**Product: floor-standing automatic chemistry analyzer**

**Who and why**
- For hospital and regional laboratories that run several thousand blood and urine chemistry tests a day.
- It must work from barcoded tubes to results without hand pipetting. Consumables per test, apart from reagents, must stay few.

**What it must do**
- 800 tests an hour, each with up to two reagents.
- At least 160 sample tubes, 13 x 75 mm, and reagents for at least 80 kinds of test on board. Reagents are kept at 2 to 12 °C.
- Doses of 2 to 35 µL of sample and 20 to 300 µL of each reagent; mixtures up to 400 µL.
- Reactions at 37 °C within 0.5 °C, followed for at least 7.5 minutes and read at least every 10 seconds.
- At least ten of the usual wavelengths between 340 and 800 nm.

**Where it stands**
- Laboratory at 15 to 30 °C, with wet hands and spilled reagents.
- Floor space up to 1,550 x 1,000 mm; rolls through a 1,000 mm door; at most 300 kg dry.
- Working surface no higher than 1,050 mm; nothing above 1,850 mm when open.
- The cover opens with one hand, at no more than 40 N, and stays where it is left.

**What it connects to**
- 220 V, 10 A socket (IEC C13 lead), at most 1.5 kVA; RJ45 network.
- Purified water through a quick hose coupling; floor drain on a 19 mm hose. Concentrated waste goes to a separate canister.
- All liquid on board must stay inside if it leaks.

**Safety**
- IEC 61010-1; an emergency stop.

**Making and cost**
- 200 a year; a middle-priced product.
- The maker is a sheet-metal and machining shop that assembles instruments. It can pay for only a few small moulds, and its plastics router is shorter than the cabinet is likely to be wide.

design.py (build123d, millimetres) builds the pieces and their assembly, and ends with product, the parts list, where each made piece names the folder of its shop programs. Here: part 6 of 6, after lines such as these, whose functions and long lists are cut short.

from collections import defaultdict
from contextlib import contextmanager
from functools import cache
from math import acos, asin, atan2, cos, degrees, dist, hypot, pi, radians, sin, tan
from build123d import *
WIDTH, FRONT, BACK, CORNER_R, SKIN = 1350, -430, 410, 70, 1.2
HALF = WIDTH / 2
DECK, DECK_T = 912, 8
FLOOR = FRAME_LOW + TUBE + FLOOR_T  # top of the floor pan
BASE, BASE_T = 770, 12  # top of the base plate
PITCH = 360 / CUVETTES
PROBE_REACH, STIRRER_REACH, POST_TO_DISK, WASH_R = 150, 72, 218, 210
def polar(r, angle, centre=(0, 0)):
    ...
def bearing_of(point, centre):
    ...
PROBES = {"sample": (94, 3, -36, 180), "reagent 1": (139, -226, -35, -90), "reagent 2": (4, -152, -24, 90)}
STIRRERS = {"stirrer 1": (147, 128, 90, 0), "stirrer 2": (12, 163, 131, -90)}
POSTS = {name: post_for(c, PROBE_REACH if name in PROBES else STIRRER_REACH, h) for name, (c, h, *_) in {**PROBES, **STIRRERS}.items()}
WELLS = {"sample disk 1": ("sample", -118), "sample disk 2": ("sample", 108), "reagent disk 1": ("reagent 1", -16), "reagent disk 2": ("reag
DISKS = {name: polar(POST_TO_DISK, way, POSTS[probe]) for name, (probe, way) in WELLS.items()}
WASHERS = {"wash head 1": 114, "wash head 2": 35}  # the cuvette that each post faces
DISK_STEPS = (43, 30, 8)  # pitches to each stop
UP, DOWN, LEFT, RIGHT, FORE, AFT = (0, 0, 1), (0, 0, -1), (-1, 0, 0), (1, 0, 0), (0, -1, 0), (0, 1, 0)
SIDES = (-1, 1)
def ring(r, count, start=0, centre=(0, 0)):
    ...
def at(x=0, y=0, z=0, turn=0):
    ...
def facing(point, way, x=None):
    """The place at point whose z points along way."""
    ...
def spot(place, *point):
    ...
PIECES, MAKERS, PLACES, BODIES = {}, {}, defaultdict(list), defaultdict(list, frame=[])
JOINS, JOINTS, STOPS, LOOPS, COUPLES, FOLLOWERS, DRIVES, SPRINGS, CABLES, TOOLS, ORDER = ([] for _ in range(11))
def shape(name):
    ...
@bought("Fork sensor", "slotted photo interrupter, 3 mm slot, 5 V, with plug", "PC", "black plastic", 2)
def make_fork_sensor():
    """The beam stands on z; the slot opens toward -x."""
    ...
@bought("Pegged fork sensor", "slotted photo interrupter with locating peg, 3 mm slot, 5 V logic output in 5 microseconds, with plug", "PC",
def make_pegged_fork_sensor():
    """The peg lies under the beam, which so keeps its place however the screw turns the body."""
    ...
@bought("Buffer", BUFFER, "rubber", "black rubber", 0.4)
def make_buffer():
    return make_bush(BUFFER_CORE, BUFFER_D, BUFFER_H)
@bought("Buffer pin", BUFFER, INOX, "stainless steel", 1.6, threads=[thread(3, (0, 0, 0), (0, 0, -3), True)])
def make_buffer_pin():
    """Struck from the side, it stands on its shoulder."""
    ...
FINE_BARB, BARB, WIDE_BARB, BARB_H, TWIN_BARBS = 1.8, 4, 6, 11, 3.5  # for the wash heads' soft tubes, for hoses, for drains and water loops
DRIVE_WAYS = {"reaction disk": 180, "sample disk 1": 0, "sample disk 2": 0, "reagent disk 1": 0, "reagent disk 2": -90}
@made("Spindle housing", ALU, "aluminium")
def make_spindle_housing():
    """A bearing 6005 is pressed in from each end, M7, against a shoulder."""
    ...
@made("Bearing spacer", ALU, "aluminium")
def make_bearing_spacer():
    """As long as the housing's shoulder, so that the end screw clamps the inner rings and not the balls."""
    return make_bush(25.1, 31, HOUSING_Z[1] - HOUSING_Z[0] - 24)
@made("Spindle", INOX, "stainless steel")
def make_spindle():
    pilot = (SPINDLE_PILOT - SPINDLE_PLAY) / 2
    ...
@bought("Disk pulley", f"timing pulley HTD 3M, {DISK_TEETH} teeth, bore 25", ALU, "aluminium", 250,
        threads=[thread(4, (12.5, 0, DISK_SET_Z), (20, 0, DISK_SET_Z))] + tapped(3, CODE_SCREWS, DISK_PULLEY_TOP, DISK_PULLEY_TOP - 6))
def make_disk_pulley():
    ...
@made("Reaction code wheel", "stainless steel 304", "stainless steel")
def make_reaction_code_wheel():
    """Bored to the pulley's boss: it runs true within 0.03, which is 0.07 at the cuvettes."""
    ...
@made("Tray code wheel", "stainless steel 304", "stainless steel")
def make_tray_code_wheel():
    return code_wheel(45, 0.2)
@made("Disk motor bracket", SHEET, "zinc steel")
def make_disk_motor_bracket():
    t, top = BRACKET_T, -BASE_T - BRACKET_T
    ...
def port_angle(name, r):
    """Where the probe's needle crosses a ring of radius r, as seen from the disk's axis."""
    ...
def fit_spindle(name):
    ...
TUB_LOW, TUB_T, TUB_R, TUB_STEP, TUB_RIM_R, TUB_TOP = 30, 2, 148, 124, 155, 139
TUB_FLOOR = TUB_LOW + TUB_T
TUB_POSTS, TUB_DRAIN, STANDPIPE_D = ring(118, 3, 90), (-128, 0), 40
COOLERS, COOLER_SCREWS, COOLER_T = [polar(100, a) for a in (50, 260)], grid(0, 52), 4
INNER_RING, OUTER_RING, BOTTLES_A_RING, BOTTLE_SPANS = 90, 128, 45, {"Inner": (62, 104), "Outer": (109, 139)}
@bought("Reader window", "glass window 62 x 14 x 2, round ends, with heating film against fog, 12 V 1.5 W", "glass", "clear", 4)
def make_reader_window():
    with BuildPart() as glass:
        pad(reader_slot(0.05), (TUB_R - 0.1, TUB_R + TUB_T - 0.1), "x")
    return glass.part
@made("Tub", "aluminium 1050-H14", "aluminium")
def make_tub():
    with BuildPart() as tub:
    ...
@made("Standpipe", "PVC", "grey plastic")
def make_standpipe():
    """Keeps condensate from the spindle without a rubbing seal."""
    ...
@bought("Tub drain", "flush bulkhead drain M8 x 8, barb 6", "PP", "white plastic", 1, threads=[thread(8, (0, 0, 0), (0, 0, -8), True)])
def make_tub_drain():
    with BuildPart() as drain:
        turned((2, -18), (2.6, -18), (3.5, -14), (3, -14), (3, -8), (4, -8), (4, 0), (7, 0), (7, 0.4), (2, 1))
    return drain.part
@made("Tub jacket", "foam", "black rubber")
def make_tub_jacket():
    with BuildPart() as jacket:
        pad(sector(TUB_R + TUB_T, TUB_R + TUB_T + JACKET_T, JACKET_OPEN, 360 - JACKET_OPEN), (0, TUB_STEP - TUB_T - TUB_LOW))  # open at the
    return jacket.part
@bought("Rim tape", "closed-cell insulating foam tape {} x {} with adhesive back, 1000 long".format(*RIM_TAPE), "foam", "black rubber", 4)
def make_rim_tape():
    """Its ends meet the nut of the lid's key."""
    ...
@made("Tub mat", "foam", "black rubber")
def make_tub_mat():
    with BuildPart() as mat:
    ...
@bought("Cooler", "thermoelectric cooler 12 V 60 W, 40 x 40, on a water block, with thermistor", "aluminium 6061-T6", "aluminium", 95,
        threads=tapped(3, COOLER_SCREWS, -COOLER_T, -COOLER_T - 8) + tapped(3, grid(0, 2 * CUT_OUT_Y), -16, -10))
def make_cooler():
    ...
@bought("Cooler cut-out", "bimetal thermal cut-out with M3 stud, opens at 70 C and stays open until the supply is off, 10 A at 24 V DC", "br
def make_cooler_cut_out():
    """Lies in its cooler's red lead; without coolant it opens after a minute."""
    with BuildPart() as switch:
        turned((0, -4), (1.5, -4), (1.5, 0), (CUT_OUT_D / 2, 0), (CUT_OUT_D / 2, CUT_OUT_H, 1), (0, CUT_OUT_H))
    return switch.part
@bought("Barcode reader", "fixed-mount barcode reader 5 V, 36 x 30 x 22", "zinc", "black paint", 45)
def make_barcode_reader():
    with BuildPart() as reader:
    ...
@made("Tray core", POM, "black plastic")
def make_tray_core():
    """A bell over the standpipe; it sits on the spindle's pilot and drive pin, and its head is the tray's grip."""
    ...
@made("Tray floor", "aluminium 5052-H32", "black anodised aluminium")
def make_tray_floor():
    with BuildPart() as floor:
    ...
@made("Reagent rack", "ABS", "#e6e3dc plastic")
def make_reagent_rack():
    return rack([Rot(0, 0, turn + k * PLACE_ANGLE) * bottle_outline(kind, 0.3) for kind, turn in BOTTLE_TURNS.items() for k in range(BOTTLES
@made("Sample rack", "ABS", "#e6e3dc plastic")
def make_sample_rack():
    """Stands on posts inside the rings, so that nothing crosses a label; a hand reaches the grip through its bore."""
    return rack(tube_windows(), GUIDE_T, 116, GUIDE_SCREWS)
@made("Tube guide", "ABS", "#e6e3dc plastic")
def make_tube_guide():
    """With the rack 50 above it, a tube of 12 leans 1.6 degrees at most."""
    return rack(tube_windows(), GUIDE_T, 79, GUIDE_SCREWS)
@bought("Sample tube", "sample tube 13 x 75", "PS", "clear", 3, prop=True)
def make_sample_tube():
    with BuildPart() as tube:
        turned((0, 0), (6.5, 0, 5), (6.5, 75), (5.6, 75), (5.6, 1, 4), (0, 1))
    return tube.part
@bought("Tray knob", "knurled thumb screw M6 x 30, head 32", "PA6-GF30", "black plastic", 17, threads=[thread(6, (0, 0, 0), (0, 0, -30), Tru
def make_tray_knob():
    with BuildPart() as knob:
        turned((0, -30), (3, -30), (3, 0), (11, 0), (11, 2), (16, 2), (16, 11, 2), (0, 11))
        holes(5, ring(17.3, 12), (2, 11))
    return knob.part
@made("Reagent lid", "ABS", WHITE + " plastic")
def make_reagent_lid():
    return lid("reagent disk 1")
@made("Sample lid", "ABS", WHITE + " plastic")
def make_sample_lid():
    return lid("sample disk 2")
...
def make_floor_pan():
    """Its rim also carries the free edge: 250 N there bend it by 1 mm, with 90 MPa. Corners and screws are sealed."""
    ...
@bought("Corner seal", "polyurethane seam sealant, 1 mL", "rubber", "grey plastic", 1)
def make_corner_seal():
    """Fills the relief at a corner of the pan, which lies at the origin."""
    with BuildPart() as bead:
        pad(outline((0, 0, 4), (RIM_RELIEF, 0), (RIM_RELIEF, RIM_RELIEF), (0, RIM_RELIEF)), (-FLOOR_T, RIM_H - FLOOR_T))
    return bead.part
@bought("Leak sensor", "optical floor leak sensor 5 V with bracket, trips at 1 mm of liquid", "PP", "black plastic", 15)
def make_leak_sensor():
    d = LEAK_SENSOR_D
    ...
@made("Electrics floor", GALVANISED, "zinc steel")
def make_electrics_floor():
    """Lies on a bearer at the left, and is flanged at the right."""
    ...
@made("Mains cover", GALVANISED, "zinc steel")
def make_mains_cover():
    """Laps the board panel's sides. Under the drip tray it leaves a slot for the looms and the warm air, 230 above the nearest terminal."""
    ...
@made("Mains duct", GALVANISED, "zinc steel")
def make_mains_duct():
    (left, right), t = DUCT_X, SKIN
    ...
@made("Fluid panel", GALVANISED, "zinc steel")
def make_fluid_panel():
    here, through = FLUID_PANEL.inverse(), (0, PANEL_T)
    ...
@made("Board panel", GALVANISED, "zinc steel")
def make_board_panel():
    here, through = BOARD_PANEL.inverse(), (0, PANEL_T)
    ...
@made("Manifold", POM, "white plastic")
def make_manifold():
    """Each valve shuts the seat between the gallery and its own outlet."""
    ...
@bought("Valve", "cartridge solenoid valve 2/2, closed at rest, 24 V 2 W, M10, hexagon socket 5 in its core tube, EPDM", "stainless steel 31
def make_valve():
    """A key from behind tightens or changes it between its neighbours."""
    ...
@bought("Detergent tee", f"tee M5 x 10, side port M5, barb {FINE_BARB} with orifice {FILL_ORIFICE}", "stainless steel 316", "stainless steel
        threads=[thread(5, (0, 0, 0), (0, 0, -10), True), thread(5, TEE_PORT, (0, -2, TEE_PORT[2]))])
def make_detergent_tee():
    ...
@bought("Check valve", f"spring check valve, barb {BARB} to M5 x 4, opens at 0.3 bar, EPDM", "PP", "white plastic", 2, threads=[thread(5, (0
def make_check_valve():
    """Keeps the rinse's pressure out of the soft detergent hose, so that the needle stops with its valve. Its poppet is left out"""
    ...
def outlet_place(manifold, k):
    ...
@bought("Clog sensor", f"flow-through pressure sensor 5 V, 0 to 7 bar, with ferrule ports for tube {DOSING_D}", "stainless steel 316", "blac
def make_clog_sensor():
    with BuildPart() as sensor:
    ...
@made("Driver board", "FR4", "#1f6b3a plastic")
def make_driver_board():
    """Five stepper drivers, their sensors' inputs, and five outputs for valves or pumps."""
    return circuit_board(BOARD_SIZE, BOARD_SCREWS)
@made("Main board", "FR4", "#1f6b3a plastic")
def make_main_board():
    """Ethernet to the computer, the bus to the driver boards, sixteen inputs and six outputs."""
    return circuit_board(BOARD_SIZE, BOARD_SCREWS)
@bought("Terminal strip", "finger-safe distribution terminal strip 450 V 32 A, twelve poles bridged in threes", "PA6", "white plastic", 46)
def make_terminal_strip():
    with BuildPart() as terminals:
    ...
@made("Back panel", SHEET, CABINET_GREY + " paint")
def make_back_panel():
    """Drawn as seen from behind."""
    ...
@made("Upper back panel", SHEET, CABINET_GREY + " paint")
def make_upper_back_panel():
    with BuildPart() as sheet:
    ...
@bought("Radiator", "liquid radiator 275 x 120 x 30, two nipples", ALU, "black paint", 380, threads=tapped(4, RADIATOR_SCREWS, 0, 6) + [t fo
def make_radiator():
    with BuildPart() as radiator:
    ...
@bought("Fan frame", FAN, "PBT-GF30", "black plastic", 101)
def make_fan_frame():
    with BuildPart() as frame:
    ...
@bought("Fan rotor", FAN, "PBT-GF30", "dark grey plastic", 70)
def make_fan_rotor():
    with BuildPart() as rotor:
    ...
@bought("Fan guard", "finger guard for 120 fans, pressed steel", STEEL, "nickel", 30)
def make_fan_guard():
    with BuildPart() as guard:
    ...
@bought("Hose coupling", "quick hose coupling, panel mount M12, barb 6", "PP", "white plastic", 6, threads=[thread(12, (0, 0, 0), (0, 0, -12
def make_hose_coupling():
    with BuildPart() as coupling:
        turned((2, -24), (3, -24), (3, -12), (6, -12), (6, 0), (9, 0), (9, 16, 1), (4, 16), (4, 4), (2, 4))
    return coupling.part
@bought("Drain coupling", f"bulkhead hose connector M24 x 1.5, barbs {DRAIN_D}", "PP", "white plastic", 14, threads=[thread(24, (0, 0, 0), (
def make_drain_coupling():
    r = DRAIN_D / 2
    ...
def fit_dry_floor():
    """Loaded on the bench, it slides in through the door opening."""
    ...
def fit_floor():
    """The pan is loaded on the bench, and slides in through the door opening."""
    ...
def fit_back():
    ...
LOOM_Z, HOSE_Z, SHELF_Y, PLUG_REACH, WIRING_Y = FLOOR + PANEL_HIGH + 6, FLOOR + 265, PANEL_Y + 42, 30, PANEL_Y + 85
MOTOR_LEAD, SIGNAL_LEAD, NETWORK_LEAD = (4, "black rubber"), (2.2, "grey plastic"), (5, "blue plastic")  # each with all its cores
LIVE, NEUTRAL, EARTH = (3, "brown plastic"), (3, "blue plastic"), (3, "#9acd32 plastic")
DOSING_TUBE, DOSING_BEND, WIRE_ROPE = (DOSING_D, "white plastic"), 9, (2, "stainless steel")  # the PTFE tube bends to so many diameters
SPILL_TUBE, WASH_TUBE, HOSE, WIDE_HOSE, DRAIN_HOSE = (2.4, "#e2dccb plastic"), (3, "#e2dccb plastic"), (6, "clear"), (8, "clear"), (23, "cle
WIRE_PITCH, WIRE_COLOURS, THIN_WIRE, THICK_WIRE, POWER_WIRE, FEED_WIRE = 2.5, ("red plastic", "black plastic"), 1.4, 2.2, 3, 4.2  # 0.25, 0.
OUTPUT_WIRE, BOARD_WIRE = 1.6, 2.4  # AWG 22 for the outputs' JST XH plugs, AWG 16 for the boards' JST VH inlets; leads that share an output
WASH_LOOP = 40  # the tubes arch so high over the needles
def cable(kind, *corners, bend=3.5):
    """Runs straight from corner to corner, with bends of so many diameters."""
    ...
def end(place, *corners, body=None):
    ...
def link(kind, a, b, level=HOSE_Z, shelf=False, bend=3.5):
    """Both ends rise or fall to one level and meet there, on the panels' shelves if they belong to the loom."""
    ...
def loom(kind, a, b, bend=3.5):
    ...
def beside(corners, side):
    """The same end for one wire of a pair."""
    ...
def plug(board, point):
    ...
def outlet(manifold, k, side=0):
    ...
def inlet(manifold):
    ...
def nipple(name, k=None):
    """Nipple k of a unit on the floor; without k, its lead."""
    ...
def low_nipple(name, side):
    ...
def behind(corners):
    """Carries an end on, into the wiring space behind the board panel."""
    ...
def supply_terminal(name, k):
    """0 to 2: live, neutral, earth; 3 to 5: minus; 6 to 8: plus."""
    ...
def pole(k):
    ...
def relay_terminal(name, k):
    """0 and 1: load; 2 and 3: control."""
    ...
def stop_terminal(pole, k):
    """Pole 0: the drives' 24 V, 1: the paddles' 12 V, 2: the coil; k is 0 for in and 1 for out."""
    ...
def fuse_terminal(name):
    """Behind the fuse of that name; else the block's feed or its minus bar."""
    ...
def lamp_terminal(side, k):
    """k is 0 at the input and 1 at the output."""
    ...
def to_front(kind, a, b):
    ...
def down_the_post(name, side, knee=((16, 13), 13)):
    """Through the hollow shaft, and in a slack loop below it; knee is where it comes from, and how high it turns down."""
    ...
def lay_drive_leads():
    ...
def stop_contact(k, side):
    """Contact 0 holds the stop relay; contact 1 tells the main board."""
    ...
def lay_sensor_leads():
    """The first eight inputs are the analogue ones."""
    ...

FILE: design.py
def lay_supply_leads():
    """Poles 0 to 2 of the strip are bridged for live, 3 to 5 for neutral; 6 to 8 and 9 to 11 are the same behind the analyzer switch."""
    def tab(point, u, v, deep):
        """From a terminal on the back panel, along the duct and into the cover."""
        x, z = polar(11, 40 * len(CABLES), DUCT_MOUTH)
        return end(BACK_FACE * Pos(*point), (u, v, -deep), (u, v, -deep - 60)) + end(BOARD_PANEL, (x, MAINS_Y + 60, z), (x, MAINS_Y - 35, z))

    earth, bond = (behind(end(BOARD_PANEL, (x, 10, z))) for x, z in EARTH_STUDS)
    for kind, u, first, k in ((LIVE, -5.5, 0, 0), (NEUTRAL, 5.5, 3, 1)):
        cable(kind, *tab(INLET, u, 14, 24), *pole(first)[::-1])
        cable(kind, *pole(first + 1), *supply_terminal("Cooler supply", k)[::-1])
        cable(kind, *pole(first + 2), *tab(ANALYZER_SWITCH, 0, u, 17)[::-1])
        cable(kind, *tab(ANALYZER_SWITCH, 10, u, 17), *pole(first + 6)[::-1])
        cable(kind, *pole(first + 7), *supply_terminal("Motor supply", k)[::-1])
    cable(LIVE, *pole(8), *relay_terminal("heater", 0)[::-1])
    cable(EARTH, *tab(INLET, 0, -18, 24), *earth[::-1])
    cable(EARTH, *tab(BACK_STUD, 0, 0, 10), *bond[::-1])
    left, right = (end(Pos(*point), (0, 2.7, 0), (0, 25, 0)) for point in FRAME_EARTHS)
    panels = [[[side * (HALF - out), *SIDE_STUD] for out in (10, 115)] for side in SIDES]
    loom(EARTH, right, bond)
    loom(EARTH, panels[1], bond)
    link(EARTH, panels[0], left, BAND_STUD[1])
    link(EARTH, [[HALF - out, *BAND_STUD] for out in (10, 95)], right)
    for (kind, a), (y, z) in zip(((LIVE, relay_terminal("heater", 1)), (NEUTRAL, pole(11)), (EARTH, bond)), ring(1.8, 3, 90, (0, HEATER_GLAND[1]))):  # the cores of the heater's sheathed cord
        cable(kind, *a, *end(at(*VESSELS["Bath heater"][-1], FLOOR), (HEATER_GLAND[0] + 40, y, z), (HEATER_GLAND[0], y, z)))
    for name in SUPPLIES:
        cable(EARTH, *bond, *supply_terminal(name, 2)[::-1])
    red, black = WIRE_COLOURS
    # 24 V reaches the driver boards through the stop relay, and the lamp's supply directly.
    to_front((POWER_WIRE, red), supply_terminal("Motor supply", 6), stop_terminal(0, 0))
    for k, board in enumerate(BOARD_SEATS):
        plus, minus = (plug(board, (POWER_PLUG[0], POWER_PLUG[1] + 2 * side)) for side in SIDES)
        cable((BOARD_WIRE, red), *(fuse_terminal("main board") if board == "main" else stop_terminal(0, 1)), *plus[::-1])
        to_front((BOARD_WIRE, black), supply_terminal("Cooler supply" if board == "main" else "Motor supply", 3 + k % 3), minus)
    for side, colour, terminal, bar, control in zip(SIDES, WIRE_COLOURS, (8, 5), ("feed", "minus"), (2, 3)):
        cable((POWER_WIRE, colour), *supply_terminal("Motor supply", terminal), *lamp_terminal(side, 0)[::-1])
        to_front((FEED_WIRE, colour), supply_terminal("Cooler supply", terminal), fuse_terminal(bar))
        for name, (x, y) in zip(RELAYS, SWITCH_PLUGS[3:]):
            to_front((THIN_WIRE, colour), relay_terminal(name, control), plug("main", (x + side * WIRE_PITCH / 2, y)))
    # Every 12 V branch leaves by a fuse of its own. The stop button lies in the feed of the stop relay's coil.
    for name in list(RELAYS)[1:]:
        to_front((POWER_WIRE, red), relay_terminal(name, 0), fuse_terminal(name))
    for a, fuse in [(nipple("coolant pump"), "coolant pump")] + [(end(RADIATOR, (x, -60, 42)), "fans") for x in FAN_XS]:
        for side, colour, terminal in zip(SIDES, WIRE_COLOURS, (fuse, "minus")):
            loom((THICK_WIRE, colour), beside(a, side), fuse_terminal(terminal))
    for side, terminal in zip(SIDES, (fuse_terminal("controls"), stop_terminal(2, 0))):
        loom((THIN_WIRE, red), stop_contact(0, side), terminal)
    cable((THIN_WIRE, black), *stop_terminal(2, 1), *fuse_terminal("minus")[::-1])
    cable((THIN_WIRE, red), *fuse_terminal("controls"), *stop_terminal(1, 0)[::-1])
    chain = ["main", "screws", "swings", "lifts", "disks"]
    for a, b in zip(chain, chain[1:]):
        cable((3, "grey plastic"), *plug(a, BUS_PLUGS[0]), *plug(b, BUS_PLUGS[1])[::-1])
    loom(NETWORK_LEAD, end(BACK_FACE * Pos(*NETWORK_SOCKET), (0, 0, -30), (0, 0, -90)), plug("main", NETWORK_PLUG))


def lay_hoses():
    top, drains = SLIDE_HIGH + BRACKET_T, (nipple("Waste collector", k) for k in range(13))
    for k, (name, place) in enumerate(SYRINGES.items()):
        head, barrel = head_place(name), end(place, (0, 0, top + BARREL_TOP + BARB_H))
        x = PROBE_REACH - NEEDLE_TAIL + UNION_GRIP - UNION_L
        probe = end(head, (x, 0, NEEDLE_TOP), (x - 10, 0, NEEDLE_TOP), body=f"{name} needle") + end(head, (66, -6, NEEDLE_TOP), body=f"{name} arm") + down_the_post(name, -1, ((28, 21), 20))
        if name == "sample":
            before, after = (end(CLOG_SENSOR, (x, 12 + NIPPLE_H, OUTLET_Z)) for x in (-8, 8))
            link(DOSING_TUBE, barrel, before, LOOM_Z + 6, bend=DOSING_BEND)
            barrel = after
        link(DOSING_TUBE, probe, barrel, LOOM_Z + 6, True, DOSING_BEND)
        link(DOSING_TUBE, end(place, (0, -9 - BARB_H, top + BARREL_SIDE), (0, -42, top + BARREL_SIDE)), outlet("water", k), LOOM_Z + 6, bend=DOSING_BEND)
    for name, source in zip(POSTS, [(0,), (1,), (2,), (3, -1), (3, 1)]):
        loom(HOSE, end(well_place(name), (WELL_D / 2 + BARB_H, 0, WELL_INLET), (WELL_HOSE, 0, WELL_INLET)), outlet("wells", *source))
        link(WIDE_HOSE, end(well_place(name), (0, 0, -BASE_T - 15)), next(drains), LOOM_Z + 2)
    for name in DISKS:
        link(WIDE_HOSE, end(tub_place(name), (*TUB_DRAIN, TUB_FLOOR - 18)), next(drains), LOOM_Z + 2)
    # A cuvette comes under the two heads by turns: the front one empties it four times; between, the rear one fills it with detergent, rinses it twice and dries it.
    stages = {"wash head 1": [outlet("vacuum", k, -1 if k else 0) for k in range(4)], "wash head 2": [outlet("vacuum", 4), outlet("water", 4, 1), outlet("water", 4, -1), outlet("water", 3)]}
    for name, sources in stages.items():
        place, ways = wash_place(name), ring(5, 8, 0, WASH_TUBE_HOLES[name])
        for k, (point, spill, source) in enumerate(zip(wash_points(), wash_points(*SPILL_LEG), sources)):
            tubes = [(WASH_TUBE, point, WASH_NEEDLE_TOP, ways[2 * k], source)]
            if k and name == "wash head 2":
                tubes.append((SPILL_TUBE, spill, SPILL_TOP, ways[2 * k + 1], outlet("vacuum", k, 1)))
            for kind, mouth, z, hole, valve in tubes:
                crest = z + WASH_LOOP - 5 * k
                loom(kind, end(place, (*mouth, z), body=f"{name} needle {k + 1}") + end(place, (*mouth, crest), (*hole, crest), body=name) + end(place, (*hole, DECK - BASE)), valve, 10)
    for a, b in (
        (nipple("Water tank", 0), nipple("Water filter", 1)), (nipple("Water filter", 2), nipple("dosing pump", 0)), (nipple("Water filter", 0), nipple("well pump", 0)),
        (nipple("dosing pump", 1), nipple("Degasser", 1)), (nipple("Degasser", 2), inlet("water")), (nipple("Degasser", 0), nipple("degasser pump", 0)), (nipple("well pump", 1), inlet("wells")),
        (nipple("Detergent bottle", 0), nipple("detergent pump", 0)), (nipple("detergent pump", 1), end(outlet_place("water", 3) * facing(TEE_PORT, FORE), *[(0, 0, CHECK_VALVE_L + BARB_H + out) for out in (0, 45)])),
        (inlet("vacuum"), nipple("Vacuum vessel", 1)), (nipple("Vacuum vessel", 0), nipple("vacuum pump", 0)), (nipple("vacuum pump", 1), nipple("Exhaust filter", 0)),
    ):
        link(HOSE, a, b)
    # The bath's water goes round through pump and heater; it is topped up from the wells' line, and overflows or is drained to the waste.
    inflow, outflow, emptying, _, fresh = (end(OPTICS, (*p, BATH_LOW - BARB_H)) for p in BATH_PORTS)
    water, waste = (end(BACK_FACE * Pos(*p), (0, 0, -24), (0, 0, -70)) for p in COUPLINGS.values())
    # The waste pump empties the vacuum vessel while that stays under vacuum; this strong waste from the cuvettes has an outlet of its own.
    sump = low_nipple("Vacuum vessel", -1)
    for a, b in (
        (water, nipple("inlet valve", 1)), (nipple("inlet valve", 0), nipple("Water tank", 1)), (outflow, nipple("bath pump", 0)), (nipple("bath pump", 1), nipple("Bath heater", 1)), (nipple("Bath heater", 0), inflow),
        (emptying, nipple("drain valve", 0)), (nipple("drain valve", 1), next(drains)), ([sump, [sump[0] - 25, *sump[1:]]], nipple("waste pump", 0)), (nipple("waste pump", 1), waste),
    ):
        link(WIDE_HOSE, a, b)
    link(WIDE_HOSE, end(DRIP_TRAY, (*DRIP_DRAIN, 18)), next(drains), LOOM_Z + 2)
    loom(HOSE, fresh, outlet("wells", 4))
    link(WIDE_HOSE, end(OPTICS, (0, -BATH_RADII[3] - BARB_H, OVERFLOW_Z), (*OVERFLOW_HOSE, OVERFLOW_Z)), next(drains), LOOM_Z + 2)
    # The tank's overflow runs downhill into the collector, and that out at the back.
    (_, (_, wide, high), _, xy), (x, y, z) = TANKS["Water tank"], next(drains)[0]
    cable(WIDE_HOSE, *end(at(*xy, FLOOR + high - TANK_OVERFLOW), (0, wide / 2 + NIPPLE_H, 0), (0, wide / 2 + NIPPLE_H + 30, 0)), (x, y, z + 30), (x, y, z))
    (_, d, *_, (x, y)), outfall = VESSELS["Waste collector"], spot(BACK_FACE, *DRAIN_COUPLING, -12 - DRAIN_NIPPLE)
    cable(DRAIN_HOSE, (x - d / 2 - DRAIN_NIPPLE, y, outfall[2]), (outfall[0], y, outfall[2]), outfall)
    # The coolant runs from its pump through the four coolers, the lamp house and the radiator.
    ports = [nipple("coolant pump", 1)] + [end(tub_place(name), (x + u, y, TUB_LOW - 26)) for name in list(RELAYS)[1:] for x, y in COOLERS for u in (-10, 10)]
    ports += [end(OPTICS, (LAMP_WATER[0], side * (20 + BARB_H), LAMP_WATER[1]), (*way, LAMP_WATER[1])) for side, way in zip(SIDES, OPTICS_WAYS[1:])]
    ports += [end(RADIATOR, (129, y, 30 + NIPPLE_H), (129, y, 85 + y / 3)) for y in (-30, 30)] + [nipple("coolant pump", 0)]
    for a, b in zip(ports[::2], ports[1::2]):
        link(WIDE_HOSE, a, b, LOOM_Z + 2)


def lay_cables():
    lay_drive_leads()
    lay_sensor_leads()
    lay_supply_leads()
    lay_hoses()


# ================================================================ the whole
# A probe swings from its disks over its well to its cuvette; a stirrer from its well to its cuvette.
SWINGS = {"sample": [-100, 200], "reagent 1": [-195, 10], "reagent 2": [-140, 15], "stirrer 1": [-10, 60], "stirrer 2": [-10, 60]}


def assemble():
    fit_frame()
    fit_base_plate()
    for name in DRIVE_WAYS:
        fit_spindle(name)
    for name in POSTS:
        fit_arm_drive(name, SWINGS[name])
        fit_well(name)
    for name in WASHERS:
        fit_wash_lift(name)
    fit_reaction_unit()
    for name in DISKS:
        fit_reader(name)
    fit_drip_tray()
    fit_dry_floor()
    fit_floor()
    fit_doors()
    fit_skins()
    fit_deck()
    for k, name in enumerate(DISKS, 1):
        fit_tub(name)
        fit_tray(name)
        if name != "sample disk 1":
            fit_lid(name, f"Tub-{k}")
    for name in WASHERS:
        fit_wash_head(name)
    for name in POSTS:
        fit_head(name)
    fit_rear_wall()
    fit_hood()
    fit_hatch()
    fit_back()
    lay_cables()


def test_cycle():
    drawn = {name: sizes[2] for name, sizes in {**PROBES, **STIRRERS}.items()}
    cuvettes = {f"{name} swing": sizes[1] - drawn[name] for name, sizes in {**PROBES, **STIRRERS}.items()}
    disks = {}
    for disk in ("sample disk 1", "reagent disk 1", "reagent disk 2"):
        probe = WELLS[disk][0]
        disks[f"{probe} swing"] = round(bearing_of(polar(INNER_RING, port_angle(disk, INNER_RING), DISKS[disk]), POSTS[probe]) - drawn[probe], 2)

    def lifts(names, depth):
        return {f"{name} lift": -depth for name in names}

    def strokes(names, depth):
        return {f"{name} syringe": -depth for name in names}

    def swings(*names):
        return {f"{name} swing": cuvettes[f"{name} swing"] for name in names}

    def heads(depth):
        return {name: -depth for name in WASHERS}

    first, second, third = (sum(DISK_STEPS[: k + 1]) * PITCH for k in range(3))
    dip, into_reagent, late = 24, 40, ("sample", "reagent 2")
    moves = [
        (0.7, {**disks, **swings("stirrer 2"), "sample disk 1": -24, "sample disk 2": 48, "reagent disk 1": 72, "reagent disk 2": -72}),
        (0.4, {**lifts(PROBES, PROBE_STROKE - 1), **lifts(["stirrer 2"], STIRRER_STROKE - 1)}),
        (0.5, {**strokes(PROBES, 25), "stirrer 2 paddle": 1080}),
        (0.4, lifts(POSTS, 0)),
        (0.9, {**swings(*PROBES, "stirrer 1"), "stirrer 2 swing": 0, "reaction disk": first}),
        (0.4, {**lifts(["reagent 1"], dip), **lifts(["stirrer 1"], STIRRER_STROKE - 1), **heads(SLIDE_STROKE - WASH_OVERTRAVEL)}),
        (0.5, {**strokes(["reagent 1"], 0), "stirrer 1 paddle": 1080}),
        (0.4, {**lifts(POSTS, 0), **heads(0)}),
        (0.4, {"reaction disk": second, "stirrer 1 swing": 0}),
        (0.2, {**lifts(["reagent 2"], dip), **lifts(["sample"], into_reagent)}),
        (0.5, strokes(late, 0)),
        (0.2, lifts(late, 0)),
        (0.7, {**{f"{name} swing": 0 for name in PROBES}, "reaction disk": third}),
    ]
    return [{"move": move, "seconds": seconds} for seconds, move in moves]


def passages():
    """Water through a syringe's barrel and the lamp house. The wash wells are open cups that drain by gravity."""
    barrel = SYRINGES["sample"] * Pos(0, 0, SLIDE_HIGH + BRACKET_T)
    mouths = [
        (spot(barrel, 0, -19, BARREL_SIDE), spot(barrel, 0, 0, BARREL_TOP + 10), 2),
        (*(spot(OPTICS, LAMP_WATER[0], side * 30, LAMP_WATER[1]) for side in SIDES), 0.5),
    ]
    return [{"of": "water", "bar": bar, "in": a, "out": b, "bore": 1} for a, b, bar in mouths]


if __name__ == "__main__":
    assemble()
    assembly = Compound(children=[
        *[place * shape("Front post") for place in PLACES["Front post"]],  # Front post
        *[place * shape("Rear post") for place in PLACES["Rear post"]],  # Rear post
        *[place * shape("Long rail") for place in PLACES["Long rail"]],  # Long rail
        *[place * shape("Door rail") for place in PLACES["Door rail"]],  # Door rail
        *[place * shape("Side rail") for place in PLACES["Side rail"]],  # Side rail
        *[place * shape("Hinge upright") for place in PLACES["Hinge upright"]],  # Hinge upright
        *[place * shape("Castor plate") for place in PLACES["Castor plate"]],  # Castor plate
        *[place * shape("Corner lug") for place in PLACES["Corner lug"]],  # Corner lug
        *[place * shape("Front lug") for place in PLACES["Front lug"]],  # Front lug
        *[place * shape("Door pin") for place in PLACES["Door pin"]],  # Door pin
        *[place * shape("Castor top") for place in PLACES["Castor top"]],  # Castor top
        *[place * shape("Castor fork") for place in PLACES["Castor fork"]],  # Castor fork
        *[place * shape("Castor wheel") for place in PLACES["Castor wheel"]],  # Castor wheel
        *[place * shape("Castor tyre") for place in PLACES["Castor tyre"]],  # Castor tyre
        *[place * shape("Button screw M8x12") for place in PLACES["Button screw M8x12"]],  # Button screw M8x12
        *[place * shape("Levelling foot") for place in PLACES["Levelling foot"]],  # Levelling foot
        *[place * shape("Nut M12") for place in PLACES["Nut M12"]],  # Nut M12
        *[place * shape("Serrated lock washer M4") for place in PLACES["Serrated lock washer M4"]],  # Serrated lock washer M4
        *[place * shape("Button screw M4x6") for place in PLACES["Button screw M4x6"]],  # Button screw M4x6
        *[place * shape("Base plate") for place in PLACES["Base plate"]],  # Base plate
        *[place * shape("Cap screw M4x16") for place in PLACES["Cap screw M4x16"]],  # Cap screw M4x16
        *[place * shape("Spindle housing") for place in PLACES["Spindle housing"]],  # Spindle housing
        *[place * shape("Bearing 6005 inner ring") for place in PLACES["Bearing 6005 inner ring"]],  # Bearing 6005 inner ring
        *[place * shape("Bearing 6005 outer ring") for place in PLACES["Bearing 6005 outer ring"]],  # Bearing 6005 outer ring
        *[place * shape("Spindle") for place in PLACES["Spindle"]],  # Spindle
        *[place * shape("Bearing spacer") for place in PLACES["Bearing spacer"]],  # Bearing spacer
        *[place * shape("Dowel 3x10") for place in PLACES["Dowel 3x10"]],  # Dowel 3x10
        *[place * shape("Disk pulley") for place in PLACES["Disk pulley"]],  # Disk pulley
        *[place * shape("Reaction code wheel") for place in PLACES["Reaction code wheel"]],  # Reaction code wheel
        *[place * shape("Button screw M3x6") for place in PLACES["Button screw M3x6"]],  # Button screw M3x6
        *[place * shape("End washer") for place in PLACES["End washer"]],  # End washer
        *[place * shape("Cap screw M6x12") for place in PLACES["Cap screw M6x12"]],  # Cap screw M6x12
        *[place * shape("Set screw M4x8") for place in PLACES["Set screw M4x8"]],  # Set screw M4x8
        *[place * shape("Pegged fork sensor") for place in PLACES["Pegged fork sensor"]],  # Pegged fork sensor
        *[place * shape("Cap screw M3x8") for place in PLACES["Cap screw M3x8"]],  # Cap screw M3x8
        *[place * shape("Disk motor bracket") for place in PLACES["Disk motor bracket"]],  # Disk motor bracket
        *[place * shape("Clinch nut M4") for place in PLACES["Clinch nut M4"]],  # Clinch nut M4
        *[place * shape("Disk motor") for place in PLACES["Disk motor"]],  # Disk motor
        *[place * shape("Disk motor shaft") for place in PLACES["Disk motor shaft"]],  # Disk motor shaft
        *[place * shape("Cap screw M4x10") for place in PLACES["Cap screw M4x10"]],  # Cap screw M4x10
        *[place * shape("Motor pulley HTD 3M") for place in PLACES["Motor pulley HTD 3M"]],  # Motor pulley HTD 3M
        *[place * shape("Set screw M3x5") for place in PLACES["Set screw M3x5"]],  # Set screw M3x5
        *[place * shape("Cap screw M5x12") for place in PLACES["Cap screw M5x12"]],  # Cap screw M5x12
        *[place * shape("Belt HTD 3M 447") for place in PLACES["Belt HTD 3M 447"]],  # Belt HTD 3M 447
        *[place * shape("Tray code wheel") for place in PLACES["Tray code wheel"]],  # Tray code wheel
        *[place * shape("Arm frame") for place in PLACES["Arm frame"]],  # Arm frame
        *[place * shape("Swing housing") for place in PLACES["Swing housing"]],  # Swing housing
        *[place * shape("Bearing 6804 inner ring") for place in PLACES["Bearing 6804 inner ring"]],  # Bearing 6804 inner ring
        *[place * shape("Bearing 6804 outer ring") for place in PLACES["Bearing 6804 outer ring"]],  # Bearing 6804 outer ring
        *[place * shape("Arm motor") for place in PLACES["Arm motor"]],  # Arm motor
        *[place * shape("Arm motor shaft") for place in PLACES["Arm motor shaft"]],  # Arm motor shaft
        *[place * shape("Motor pulley GT2") for place in PLACES["Motor pulley GT2"]],  # Motor pulley GT2
        *[place * shape("Lift idler") for place in PLACES["Lift idler"]],  # Lift idler
        *[place * shape("Idler screw") for place in PLACES["Idler screw"]],  # Idler screw
        *[place * shape("Nut M4") for place in PLACES["Nut M4"]],  # Nut M4
        *[place * shape("Buffer") for place in PLACES["Buffer"]],  # Buffer
        *[place * shape("Buffer pin") for place in PLACES["Buffer pin"]],  # Buffer pin
        *[place * shape("Lift carriage") for place in PLACES["Lift carriage"]],  # Lift carriage
        *[place * shape("Bearing 6800 inner ring") for place in PLACES["Bearing 6800 inner ring"]],  # Bearing 6800 inner ring
        *[place * shape("Bearing 6800 outer ring") for place in PLACES["Bearing 6800 outer ring"]],  # Bearing 6800 outer ring
        *[place * shape("Keeper washer") for place in PLACES["Keeper washer"]],  # Keeper washer
        *[place * shape("Carriage bush") for place in PLACES["Carriage bush"]],  # Carriage bush
        *[place * shape("Belt clamp") for place in PLACES["Belt clamp"]],  # Belt clamp
        *[place * shape("Guide rod 8x207") for place in PLACES["Guide rod 8x207"]],  # Guide rod 8x207
        *[place * shape("Balance spring") for place in PLACES["Balance spring"]],  # Balance spring
        *[place * shape("Button screw M4x10") for place in PLACES["Button screw M4x10"]],  # Button screw M4x10
        *[place * shape("Belt GT2 364") for place in PLACES["Belt GT2 364"]],  # Belt GT2 364
        *[place * shape("Button screw M3x8") for place in PLACES["Button screw M3x8"]],  # Button screw M3x8
        *[place * shape("Fork sensor") for place in PLACES["Fork sensor"]],  # Fork sensor
        *[place * shape("Cap screw M3x6") for place in PLACES["Cap screw M3x6"]],  # Cap screw M3x6
        *[place * shape("Spline sleeve") for place in PLACES["Spline sleeve"]],  # Spline sleeve
        *[place * shape("Swing pulley") for place in PLACES["Swing pulley"]],  # Swing pulley
        *[place * shape("Set screw M3x6") for place in PLACES["Set screw M3x6"]],  # Set screw M3x6
        *[place * shape("Swing code disc") for place in PLACES["Swing code disc"]],  # Swing code disc
        *[place * shape("Spline nut") for place in PLACES["Spline nut"]],  # Spline nut
        *[place * shape("Set screw M4x4") for place in PLACES["Set screw M4x4"]],  # Set screw M4x4
        *[place * shape("Circlip 20") for place in PLACES["Circlip 20"]],  # Circlip 20
        *[place * shape("Belt GT2 240") for place in PLACES["Belt GT2 240"]],  # Belt GT2 240
        *[place * shape("Probe shaft") for place in PLACES["Probe shaft"]],  # Probe shaft
        *[place * shape("Shaft nut") for place in PLACES["Shaft nut"]],  # Shaft nut
        *[place * shape("Cap screw M3x16") for place in PLACES["Cap screw M3x16"]],  # Cap screw M3x16
        *[place * shape("Spline cover") for place in PLACES["Spline cover"]],  # Spline cover
        *[place * shape("Wash well") for place in PLACES["Wash well"]],  # Wash well
        *[place * shape("Hose barb 4, M5x4") for place in PLACES["Hose barb 4, M5x4"]],  # Hose barb 4, M5x4
        *[place * shape("Drain fitting") for place in PLACES["Drain fitting"]],  # Drain fitting
        *[place * shape("Stirrer shaft") for place in PLACES["Stirrer shaft"]],  # Stirrer shaft
        *[place * shape("Slide frame") for place in PLACES["Slide frame"]],  # Slide frame
        *[place * shape("Slider") for place in PLACES["Slider"]],  # Slider

        *[place * shape("Wash motor nut") for place in PLACES["Wash motor nut"]],  # Wash motor nut
        *[place * shape("Button screw M3x12") for place in PLACES["Button screw M3x12"]],  # Button screw M3x12
        *[place * shape("Guide rod 8x88") for place in PLACES["Guide rod 8x88"]],  # Guide rod 8x88
        *[place * shape("Wash motor") for place in PLACES["Wash motor"]],  # Wash motor
        *[place * shape("Wash motor shaft") for place in PLACES["Wash motor shaft"]],  # Wash motor shaft
        *[place * shape("Post bush") for place in PLACES["Post bush"]],  # Post bush
        *[place * shape("Wash post") for place in PLACES["Wash post"]],  # Wash post
        *[place * shape("Dowel 2x10") for place in PLACES["Dowel 2x10"]],  # Dowel 2x10
        *[place * shape("Washer M4") for place in PLACES["Washer M4"]],  # Washer M4
        *[place * shape("Cap screw M4x25") for place in PLACES["Cap screw M4x25"]],  # Cap screw M4x25
        *[place * shape("Bath pillar") for place in PLACES["Bath pillar"]],  # Bath pillar
        *[place * shape("Bath") for place in PLACES["Bath"]],  # Bath
        *[place * shape("Bath window") for place in PLACES["Bath window"]],  # Bath window
        *[place * shape("Hose barb 6, M8x6") for place in PLACES["Hose barb 6, M8x6"]],  # Hose barb 6, M8x6
        *[place * shape("Bath baffle") for place in PLACES["Bath baffle"]],  # Bath baffle
        *[place * shape("Hose barb 4, orifice 0.4, M5x7") for place in PLACES["Hose barb 4, orifice 0.4, M5x7"]],  # Hose barb 4, orifice 0.4, M5x7
        *[place * shape("Bath level sensor") for place in PLACES["Bath level sensor"]],  # Bath level sensor
        *[place * shape("Hose barb 6, M8x8") for place in PLACES["Hose barb 6, M8x8"]],  # Hose barb 6, M8x8
        *[place * shape("Thermistor") for place in PLACES["Thermistor"]],  # Thermistor
        *[place * shape("Lamp house") for place in PLACES["Lamp house"]],  # Lamp house
        *[place * shape("Condenser lens") for place in PLACES["Condenser lens"]],  # Condenser lens
        *[place * shape("Beam mask") for place in PLACES["Beam mask"]],  # Beam mask
        *[place * shape("Cap screw M2x4") for place in PLACES["Cap screw M2x4"]],  # Cap screw M2x4
        *[place * shape("Lamp") for place in PLACES["Lamp"]],  # Lamp
        *[place * shape("Button screw M4x40") for place in PLACES["Button screw M4x40"]],  # Button screw M4x40
        *[place * shape("Photometer housing") for place in PLACES["Photometer housing"]],  # Photometer housing
        *[place * shape("Dowel 2x8") for place in PLACES["Dowel 2x8"]],  # Dowel 2x8
        *[place * shape("Grating") for place in PLACES["Grating"]],  # Grating
        *[place * shape("Cap screw M3x10") for place in PLACES["Cap screw M3x10"]],  # Cap screw M3x10
        *[place * shape("Detector board") for place in PLACES["Detector board"]],  # Detector board
        *[place * shape("Photodiode array") for place in PLACES["Photodiode array"]],  # Photodiode array
        *[place * shape("Spectrum mask") for place in PLACES["Spectrum mask"]],  # Spectrum mask
        *[place * shape("Button screw M4x12") for place in PLACES["Button screw M4x12"]],  # Button screw M4x12
        *[place * shape("Photometer lid") for place in PLACES["Photometer lid"]],  # Photometer lid
        *[place * shape("Reaction hub") for place in PLACES["Reaction hub"]],  # Reaction hub
        *[place * shape("Dowel 4x10") for place in PLACES["Dowel 4x10"]],  # Dowel 4x10
        *[place * shape("Reaction disk") for place in PLACES["Reaction disk"]],  # Reaction disk
        *[place * shape("Disk cap") for place in PLACES["Disk cap"]],  # Disk cap
        *[place * shape("Cap screw M6x65") for place in PLACES["Cap screw M6x65"]],  # Cap screw M6x65
        *[place * shape("Cuvette segment") for place in PLACES["Cuvette segment"]],  # Cuvette segment
        *[place * shape("Segment screw") for place in PLACES["Segment screw"]],  # Segment screw
        *[place * shape("Standoff M4x30 nylon") for place in PLACES["Standoff M4x30 nylon"]],  # Standoff M4x30 nylon
        *[place * shape("Standoff M4x70 brass") for place in PLACES["Standoff M4x70 brass"]],  # Standoff M4x70 brass
        *[place * shape("Barcode reader") for place in PLACES["Barcode reader"]],  # Barcode reader
        *[place * shape("Standoff M4x60 brass") for place in PLACES["Standoff M4x60 brass"]],  # Standoff M4x60 brass
        *[place * shape("Deck pillar") for place in PLACES["Deck pillar"]],  # Deck pillar
        *[place * shape("Drip tray") for place in PLACES["Drip tray"]],  # Drip tray
        *[place * shape("Tub drain") for place in PLACES["Tub drain"]],  # Tub drain
        *[place * shape("Thin nut M8") for place in PLACES["Thin nut M8"]],  # Thin nut M8
        *[place * shape("Electrics floor") for place in PLACES["Electrics floor"]],  # Electrics floor
        *[place * shape("Board panel") for place in PLACES["Board panel"]],  # Board panel
        *[place * shape("Clinch standoff M3x10") for place in PLACES["Clinch standoff M3x10"]],  # Clinch standoff M3x10
        *[place * shape("Board support") for place in PLACES["Board support"]],  # Board support
        *[place * shape("Clinch stud M4x10") for place in PLACES["Clinch stud M4x10"]],  # Clinch stud M4x10
        *[place * shape("Clinch nut M3") for place in PLACES["Clinch nut M3"]],  # Clinch nut M3
        *[place * shape("Grommet") for place in PLACES["Grommet"]],  # Grommet
        *[place * shape("Motor supply") for place in PLACES["Motor supply"]],  # Motor supply
        *[place * shape("Cooler supply") for place in PLACES["Cooler supply"]],  # Cooler supply
        *[place * shape("Heater relay") for place in PLACES["Heater relay"]],  # Heater relay
        *[place * shape("Button screw M4x8") for place in PLACES["Button screw M4x8"]],  # Button screw M4x8
        *[place * shape("Cooler relay") for place in PLACES["Cooler relay"]],  # Cooler relay
        *[place * shape("Stop relay") for place in PLACES["Stop relay"]],  # Stop relay
        *[place * shape("Fuse block") for place in PLACES["Fuse block"]],  # Fuse block
        *[place * shape("Lamp supply") for place in PLACES["Lamp supply"]],  # Lamp supply
        *[place * shape("Terminal strip") for place in PLACES["Terminal strip"]],  # Terminal strip
        *[place * shape("Driver board") for place in PLACES["Driver board"]],  # Driver board
        *[place * shape("Main board") for place in PLACES["Main board"]],  # Main board
        *[place * shape("Mains cover") for place in PLACES["Mains cover"]],  # Mains cover
        *[place * shape("Cord grommet") for place in PLACES["Cord grommet"]],  # Cord grommet
        *[place * shape("Mains duct") for place in PLACES["Mains duct"]],  # Mains duct
        *[place * shape("Floor pan") for place in PLACES["Floor pan"]],  # Floor pan
        *[place * shape("Corner seal") for place in PLACES["Corner seal"]],  # Corner seal
        *[place * shape("Fluid panel") for place in PLACES["Fluid panel"]],  # Fluid panel
        *[place * shape("Manifold") for place in PLACES["Manifold"]],  # Manifold
        *[place * shape("Set screw M8x10") for place in PLACES["Set screw M8x10"]],  # Set screw M8x10
        *[place * shape("Ferrule fitting M5x10") for place in PLACES["Ferrule fitting M5x10"]],  # Ferrule fitting M5x10
        *[place * shape("Detergent tee") for place in PLACES["Detergent tee"]],  # Detergent tee
        *[place * shape("Check valve") for place in PLACES["Check valve"]],  # Check valve
        *[place * shape("Hose barb 1.8 and 1.8, orifice 0.3, M5x10") for place in PLACES["Hose barb 1.8 and 1.8, orifice 0.3, M5x10"]],  # Hose barb 1.8 and 1.8, orifice 0.3, M5x10
        *[place * shape("Hose barb 4, M5x10") for place in PLACES["Hose barb 4, M5x10"]],  # Hose barb 4, M5x10
        *[place * shape("Cap screw M3x35") for place in PLACES["Cap screw M3x35"]],  # Cap screw M3x35
        *[place * shape("Valve") for place in PLACES["Valve"]],  # Valve
        *[place * shape("Hose barb 4, orifice 0.7, M5x10") for place in PLACES["Hose barb 4, orifice 0.7, M5x10"]],  # Hose barb 4, orifice 0.7, M5x10
        *[place * shape("Hose barb 4 and 4, orifice 0.7, M5x10") for place in PLACES["Hose barb 4 and 4, orifice 0.7, M5x10"]],  # Hose barb 4 and 4, orifice 0.7, M5x10
        *[place * shape("Hose barb 1.8, M5x10") for place in PLACES["Hose barb 1.8, M5x10"]],  # Hose barb 1.8, M5x10
        *[place * shape("Hose barb 1.8 and 1.8, M5x10") for place in PLACES["Hose barb 1.8 and 1.8, M5x10"]],  # Hose barb 1.8 and 1.8, M5x10
        *[place * shape("Clog sensor") for place in PLACES["Clog sensor"]],  # Clog sensor
        *[place * shape("Syringe motor nut") for place in PLACES["Syringe motor nut"]],  # Syringe motor nut
        *[place * shape("Syringe motor") for place in PLACES["Syringe motor"]],  # Syringe motor
        *[place * shape("Syringe motor shaft") for place in PLACES["Syringe motor shaft"]],  # Syringe motor shaft
        *[place * shape("Plunger 1.2") for place in PLACES["Plunger 1.2"]],  # Plunger 1.2
        *[place * shape("Seal retainer") for place in PLACES["Seal retainer"]],  # Seal retainer
        *[place * shape("Syringe barrel") for place in PLACES["Syringe barrel"]],  # Syringe barrel
        *[place * shape("Plunger seal 1.2") for place in PLACES["Plunger seal 1.2"]],  # Plunger seal 1.2
        *[place * shape("Ferrule fitting M5x4") for place in PLACES["Ferrule fitting M5x4"]],  # Ferrule fitting M5x4
        *[place * shape("Cap screw M4x20") for place in PLACES["Cap screw M4x20"]],  # Cap screw M4x20
        *[place * shape("Plunger 3.2") for place in PLACES["Plunger 3.2"]],  # Plunger 3.2
        *[place * shape("Plunger seal 3.2") for place in PLACES["Plunger seal 3.2"]],  # Plunger seal 3.2
        *[place * shape("Wash pump") for place in PLACES["Wash pump"]],  # Wash pump
        *[place * shape("Detergent pump") for place in PLACES["Detergent pump"]],  # Detergent pump
        *[place * shape("Vacuum pump") for place in PLACES["Vacuum pump"]],  # Vacuum pump
        *[place * shape("Bath pump") for place in PLACES["Bath pump"]],  # Bath pump
        *[place * shape("Coolant pump") for place in PLACES["Coolant pump"]],  # Coolant pump
        *[place * shape("Waste pump") for place in PLACES["Waste pump"]],  # Waste pump
        *[place * shape("Degasser pump") for place in PLACES["Degasser pump"]],  # Degasser pump
        *[place * shape("Inlet valve") for place in PLACES["Inlet valve"]],  # Inlet valve
        *[place * shape("Drain valve") for place in PLACES["Drain valve"]],  # Drain valve
        *[place * shape("Water filter") for place in PLACES["Water filter"]],  # Water filter
        *[place * shape("Degasser") for place in PLACES["Degasser"]],  # Degasser
        *[place * shape("Vacuum vessel") for place in PLACES["Vacuum vessel"]],  # Vacuum vessel
        *[place * shape("Exhaust filter") for place in PLACES["Exhaust filter"]],  # Exhaust filter
        *[place * shape("Bath heater") for place in PLACES["Bath heater"]],  # Bath heater
        *[place * shape("Waste collector") for place in PLACES["Waste collector"]],  # Waste collector
        *[place * shape("Leak sensor") for place in PLACES["Leak sensor"]],  # Leak sensor
        *[place * shape("Water tank") for place in PLACES["Water tank"]],  # Water tank
        *[place * shape("Detergent bottle") for place in PLACES["Detergent bottle"]],  # Detergent bottle
        *[place * shape("Door catch") for place in PLACES["Door catch"]],  # Door catch
        *[place * shape("Outer door") for place in PLACES["Outer door"]],  # Outer door
        *[place * shape("Outer door rib") for place in PLACES["Outer door rib"]],  # Outer door rib
        *[place * shape("E-clip 4") for place in PLACES["E-clip 4"]],  # E-clip 4
        *[place * shape("Middle door") for place in PLACES["Middle door"]],  # Middle door
        *[place * shape("Middle door rib") for place in PLACES["Middle door rib"]],  # Middle door rib
        *[place * shape("Standoff M4x30 brass") for place in PLACES["Standoff M4x30 brass"]],  # Standoff M4x30 brass
        *[place * shape("Band") for place in PLACES["Band"]],  # Band
        *[place * shape("Stop button") for place in PLACES["Stop button"]],  # Stop button
        *[place * shape("Stop button nut") for place in PLACES["Stop button nut"]],  # Stop button nut
        *[place * shape("Cap screw M4x6") for place in PLACES["Cap screw M4x6"]],  # Cap screw M4x6
        *[place * shape("Left side panel") for place in PLACES["Left side panel"]],  # Left side panel
        *[place * shape("Right side panel") for place in PLACES["Right side panel"]],  # Right side panel
        *[place * shape("Left deck") for place in PLACES["Left deck"]],  # Left deck
        *[place * shape("Right deck") for place in PLACES["Right deck"]],  # Right deck
        *[place * shape("Hood switch") for place in PLACES["Hood switch"]],  # Hood switch
        *[place * shape("Deck screw") for place in PLACES["Deck screw"]],  # Deck screw
        *[place * shape("Deck wiper 13") for place in PLACES["Deck wiper 13"]],  # Deck wiper 13
        *[place * shape("Deck wiper 14") for place in PLACES["Deck wiper 14"]],  # Deck wiper 14
        *[place * shape("Well seal") for place in PLACES["Well seal"]],  # Well seal
        *[place * shape("Bath seal") for place in PLACES["Bath seal"]],  # Bath seal
        *[place * shape("Tub") for place in PLACES["Tub"]],  # Tub
        *[place * shape("Standpipe") for place in PLACES["Standpipe"]],  # Standpipe
        *[place * shape("Cap screw M3x5") for place in PLACES["Cap screw M3x5"]],  # Cap screw M3x5
        *[place * shape("Nut M3") for place in PLACES["Nut M3"]],  # Nut M3
        *[place * shape("Tub seal") for place in PLACES["Tub seal"]],  # Tub seal
        *[place * shape("Tray core") for place in PLACES["Tray core"]],  # Tray core
        *[place * shape("Tray floor") for place in PLACES["Tray floor"]],  # Tray floor
        *[place * shape("Standoff M3x8 brass") for place in PLACES["Standoff M3x8 brass"]],  # Standoff M3x8 brass
        *[place * shape("Tube guide") for place in PLACES["Tube guide"]],  # Tube guide
        *[place * shape("Standoff M3x50 brass") for place in PLACES["Standoff M3x50 brass"]],  # Standoff M3x50 brass
        *[place * shape("Sample rack") for place in PLACES["Sample rack"]],  # Sample rack
        *[place * shape("Tray knob") for place in PLACES["Tray knob"]],  # Tray knob
        *[place * shape("Sample tube") for place in PLACES["Sample tube"]],  # Sample tube
        *[place * shape("Sample lid") for place in PLACES["Sample lid"]],  # Sample lid
        *[place * shape("Cooler") for place in PLACES["Cooler"]],  # Cooler
        *[place * shape("Nylon sleeve 3x4") for place in PLACES["Nylon sleeve 3x4"]],  # Nylon sleeve 3x4
        *[place * shape("Cooler cut-out") for place in PLACES["Cooler cut-out"]],  # Cooler cut-out
        *[place * shape("Reader window") for place in PLACES["Reader window"]],  # Reader window
        *[place * shape("Tub jacket") for place in PLACES["Tub jacket"]],  # Tub jacket
        *[place * shape("Tub mat") for place in PLACES["Tub mat"]],  # Tub mat
        *[place * shape("Rim tape") for place in PLACES["Rim tape"]],  # Rim tape
        *[place * shape("Reagent rack") for place in PLACES["Reagent rack"]],  # Reagent rack
        *[place * shape("Inner bottle") for place in PLACES["Inner bottle"]],  # Inner bottle
        *[place * shape("Outer bottle") for place in PLACES["Outer bottle"]],  # Outer bottle
        *[place * shape("Reagent lid") for place in PLACES["Reagent lid"]],  # Reagent lid
        *[place * shape("Lid liner") for place in PLACES["Lid liner"]],  # Lid liner
        *[place * shape("Wash carrier") for place in PLACES["Wash carrier"]],  # Wash carrier
        *[place * shape("Needle sleeve") for place in PLACES["Needle sleeve"]],  # Needle sleeve
        *[place * shape("Wash collar") for place in PLACES["Wash collar"]],  # Wash collar
        *[place * shape("Wash spring") for place in PLACES["Wash spring"]],  # Wash spring
        *[place * shape("Sleeve cap") for place in PLACES["Sleeve cap"]],  # Sleeve cap
        *[place * shape("Wash needle") for place in PLACES["Wash needle"]],  # Wash needle
        *[place * shape("Set screw M2x4") for place in PLACES["Set screw M2x4"]],  # Set screw M2x4
        *[place * shape("Wash nut") for place in PLACES["Wash nut"]],  # Wash nut
        *[place * shape("Tube tie") for place in PLACES["Tube tie"]],  # Tube tie
        *[place * shape("Drying block") for place in PLACES["Drying block"]],  # Drying block
        *[place * shape("Overflow tube") for place in PLACES["Overflow tube"]],  # Overflow tube
        *[place * shape("Probe beam") for place in PLACES["Probe beam"]],  # Probe beam
        *[place * shape("Head hub") for place in PLACES["Head hub"]],  # Head hub
        *[place * shape("Cap screw M2.5x8") for place in PLACES["Cap screw M2.5x8"]],  # Cap screw M2.5x8
        *[place * shape("Lead grommet") for place in PLACES["Lead grommet"]],  # Lead grommet
        *[place * shape("Needle guide") for place in PLACES["Needle guide"]],  # Needle guide
        *[place * shape("Standoff M3x14 brass") for place in PLACES["Standoff M3x14 brass"]],  # Standoff M3x14 brass
        *[place * shape("Needle collar") for place in PLACES["Needle collar"]],  # Needle collar
        *[place * shape("Needle spring") for place in PLACES["Needle spring"]],  # Needle spring
        *[place * shape("Level board") for place in PLACES["Level board"]],  # Level board
        *[place * shape("Sample needle") for place in PLACES["Sample needle"]],  # Sample needle
        *[place * shape("Needle contact") for place in PLACES["Needle contact"]],  # Needle contact
        *[place * shape("Sample needle tip") for place in PLACES["Sample needle tip"]],  # Sample needle tip
        *[place * shape("Needle union") for place in PLACES["Needle union"]],  # Needle union
        *[place * shape("Set screw M2x3") for place in PLACES["Set screw M2x3"]],  # Set screw M2x3
        *[place * shape("Probe cover") for place in PLACES["Probe cover"]],  # Probe cover
        *[place * shape("Tapping screw 2.9x9.5") for place in PLACES["Tapping screw 2.9x9.5"]],  # Tapping screw 2.9x9.5
        *[place * shape("Set screw M4x6") for place in PLACES["Set screw M4x6"]],  # Set screw M4x6
        *[place * shape("Probe needle") for place in PLACES["Probe needle"]],  # Probe needle
        *[place * shape("Stirrer beam") for place in PLACES["Stirrer beam"]],  # Stirrer beam
        *[place * shape("Paddle motor") for place in PLACES["Paddle motor"]],  # Paddle motor
        *[place * shape("Paddle motor shaft") for place in PLACES["Paddle motor shaft"]],  # Paddle motor shaft
        *[place * shape("Cap screw M2x5") for place in PLACES["Cap screw M2x5"]],  # Cap screw M2x5
        *[place * shape("Paddle coupling") for place in PLACES["Paddle coupling"]],  # Paddle coupling
        *[place * shape("Paddle") for place in PLACES["Paddle"]],  # Paddle
        *[place * shape("Set screw M2.5x3") for place in PLACES["Set screw M2.5x3"]],  # Set screw M2.5x3
        *[place * shape("Stirrer cover") for place in PLACES["Stirrer cover"]],  # Stirrer cover
        *[place * shape("Rear wall") for place in PLACES["Rear wall"]],  # Rear wall
        *[place * shape("Service panel") for place in PLACES["Service panel"]],  # Service panel
        *[place * shape("Left hinge cheek") for place in PLACES["Left hinge cheek"]],  # Left hinge cheek
        *[place * shape("Right hinge cheek") for place in PLACES["Right hinge cheek"]],  # Right hinge cheek
        *[place * shape("Standoff M4x15 brass") for place in PLACES["Standoff M4x15 brass"]],  # Standoff M4x15 brass
        *[place * shape("Hood bumper") for place in PLACES["Hood bumper"]],  # Hood bumper
        *[place * shape("Left hinge arm") for place in PLACES["Left hinge arm"]],  # Left hinge arm
        *[place * shape("Right hinge arm") for place in PLACES["Right hinge arm"]],  # Right hinge arm
        *[place * shape("Friction washer") for place in PLACES["Friction washer"]],  # Friction washer
        *[place * shape("Conical spring washer M6") for place in PLACES["Conical spring washer M6"]],  # Conical spring washer M6
        *[place * shape("Pivot spacer") for place in PLACES["Pivot spacer"]],  # Pivot spacer
        *[place * shape("Cap screw M6x50") for place in PLACES["Cap screw M6x50"]],  # Cap screw M6x50
        *[place * shape("Lock nut M6") for place in PLACES["Lock nut M6"]],  # Lock nut M6
        *[place * shape("Gas spring rod") for place in PLACES["Gas spring rod"]],  # Gas spring rod
        *[place * shape("Gas spring tube") for place in PLACES["Gas spring tube"]],  # Gas spring tube
        *[place * shape("Nylon sleeve 6x12") for place in PLACES["Nylon sleeve 6x12"]],  # Nylon sleeve 6x12
        *[place * shape("Clevis pin 6x37") for place in PLACES["Clevis pin 6x37"]],  # Clevis pin 6x37
        *[place * shape("Nylon sleeve 6x15") for place in PLACES["Nylon sleeve 6x15"]],  # Nylon sleeve 6x15
        *[place * shape("Clevis pin 6x43") for place in PLACES["Clevis pin 6x43"]],  # Clevis pin 6x43
        *[place * shape("Surround") for place in PLACES["Surround"]],  # Surround
        *[place * shape("Button screw M4x16") for place in PLACES["Button screw M4x16"]],  # Button screw M4x16
        *[place * shape("Hood stiffener") for place in PLACES["Hood stiffener"]],  # Hood stiffener
        *[place * shape("Hood roof") for place in PLACES["Hood roof"]],  # Hood roof
        *[place * shape("Left hood end") for place in PLACES["Left hood end"]],  # Left hood end
        *[place * shape("Right hood end") for place in PLACES["Right hood end"]],  # Right hood end
        *[place * shape("Hood rail") for place in PLACES["Hood rail"]],  # Hood rail
        *[place * shape("Window") for place in PLACES["Window"]],  # Window
        *[place * shape("Window frame") for place in PLACES["Window frame"]],  # Window frame
        *[place * shape("Hood handle") for place in PLACES["Hood handle"]],  # Hood handle
        *[place * shape("Hood magnet") for place in PLACES["Hood magnet"]],  # Hood magnet
        *[place * shape("Deck hatch") for place in PLACES["Deck hatch"]],  # Deck hatch
        *[place * shape("Hatch seal") for place in PLACES["Hatch seal"]],  # Hatch seal
        *[place * shape("Back panel") for place in PLACES["Back panel"]],  # Back panel
        *[place * shape("Radiator") for place in PLACES["Radiator"]],  # Radiator
        *[place * shape("Fan frame") for place in PLACES["Fan frame"]],  # Fan frame
        *[place * shape("Fan rotor") for place in PLACES["Fan rotor"]],  # Fan rotor
        *[place * shape("Fan guard") for place in PLACES["Fan guard"]],  # Fan guard
        *[place * shape("Button screw M4x30") for place in PLACES["Button screw M4x30"]],  # Button screw M4x30
        *[place * shape("Mains inlet") for place in PLACES["Mains inlet"]],  # Mains inlet
        *[place * shape("Analyzer switch") for place in PLACES["Analyzer switch"]],  # Analyzer switch
        *[place * shape("Network socket") for place in PLACES["Network socket"]],  # Network socket
        *[place * shape("Level socket") for place in PLACES["Level socket"]],  # Level socket
        *[place * shape("Hose coupling") for place in PLACES["Hose coupling"]],  # Hose coupling
        *[place * shape("Thin nut M12") for place in PLACES["Thin nut M12"]],  # Thin nut M12
        *[place * shape("Drain coupling") for place in PLACES["Drain coupling"]],  # Drain coupling
        *[place * shape("Drain coupling nut") for place in PLACES["Drain coupling nut"]],  # Drain coupling nut
        *[place * shape("Upper back panel") for place in PLACES["Upper back panel"]],  # Upper back panel
    ])

    product = {
        "name": "Automatic chemistry analyzer",
        "yearly": 200,
        "pieces": {name: PIECES[name] for name in PLACES},
        "bodies": BODIES,
        "joins": JOINS,
        "joints": JOINTS,
        "stops": STOPS,
        "loops": LOOPS,
        "couples": COUPLES,
        "followers": FOLLOWERS,
        "drives": DRIVES,
        "tools": TOOLS,
        "springs": SPRINGS,
        # 220 V, 10 A: fused inlet with main switch -> terminal strip -> 12 V supply, which stays on overnight;
        #   and through the analyzer switch -> 24 V supply, and heater relay -> bath heater (1.4 A) with its flow switch and thermal fuse.
        # 24 V, 25 A -> lamp supply (1 A) -> lamp; and through the stop relay, which the stop button drops -> four driver boards, each with five stepper drivers of 3 A,
        #   a sensor plug for each, and five outputs of 2 A; 5 A a board at most:
        #   lifts: the arms' lift motors, home sensors and level boards, the water valves;  swings: their swing motors and home sensors, the wells' valves;
        #   disks: the disk motors, their position and home sensors, the vacuum valves;  screws: wash head and syringe motors and home sensors, seven pumps and the inlet valve,
        #   the leak sensor and the strong waste's float switch. The reaction disk's two forks go to the detector board first, where the position fork is the strobe.
        # 12 V, 29 A -> fuse block: 15 A -> relay -> two coolers (5 A each, and each behind its thermal cut-out), twice; 3 A -> coolant pump (1.3 A); 1 A -> fans (0.6 A); 1 A -> the stop relay's coil, the readers' heated
        #   windows and, through that relay's second pole, the paddle motors; 7.5 A -> main board (2 A), whose outputs switch the bath's drain valve, the paddle motors and three relays.
        # Earth: inlet -> its own stud on the board panel; from a second stud to frame, back panel, right side panel, both supplies and heater; from the frame to band and left side panel,
        #   by copper straps to the doors, and through serrated washers to mains cover, duct and the sheets above the deck.
        # 5 V, 1 A, from each board's own regulator -> fork sensors and level boards; on the main board detector board, barcode readers, thermistors, clog sensor, bath level sensor,
        #   float switches, hood switch and the stop button's second contact. With the hood open the arms wait at home. An RS-485 bus joins the boards, and Ethernet the main board to the computer.
        "cables": CABLES,
        "order": ORDER,
        "show": test_cycle(),
        "tolerances": dowel_tolerances(),
        # The depth counts the stop button's 21 and the drain coupling's 28.
        "spec": {"size": [WIDTH, BACK - FRONT + 21 + 28, None], "grams": 250000, "volts": 220, "watts": 1300, "hot": {"Bath heater-1": 45}, "flows": passages()},
    }
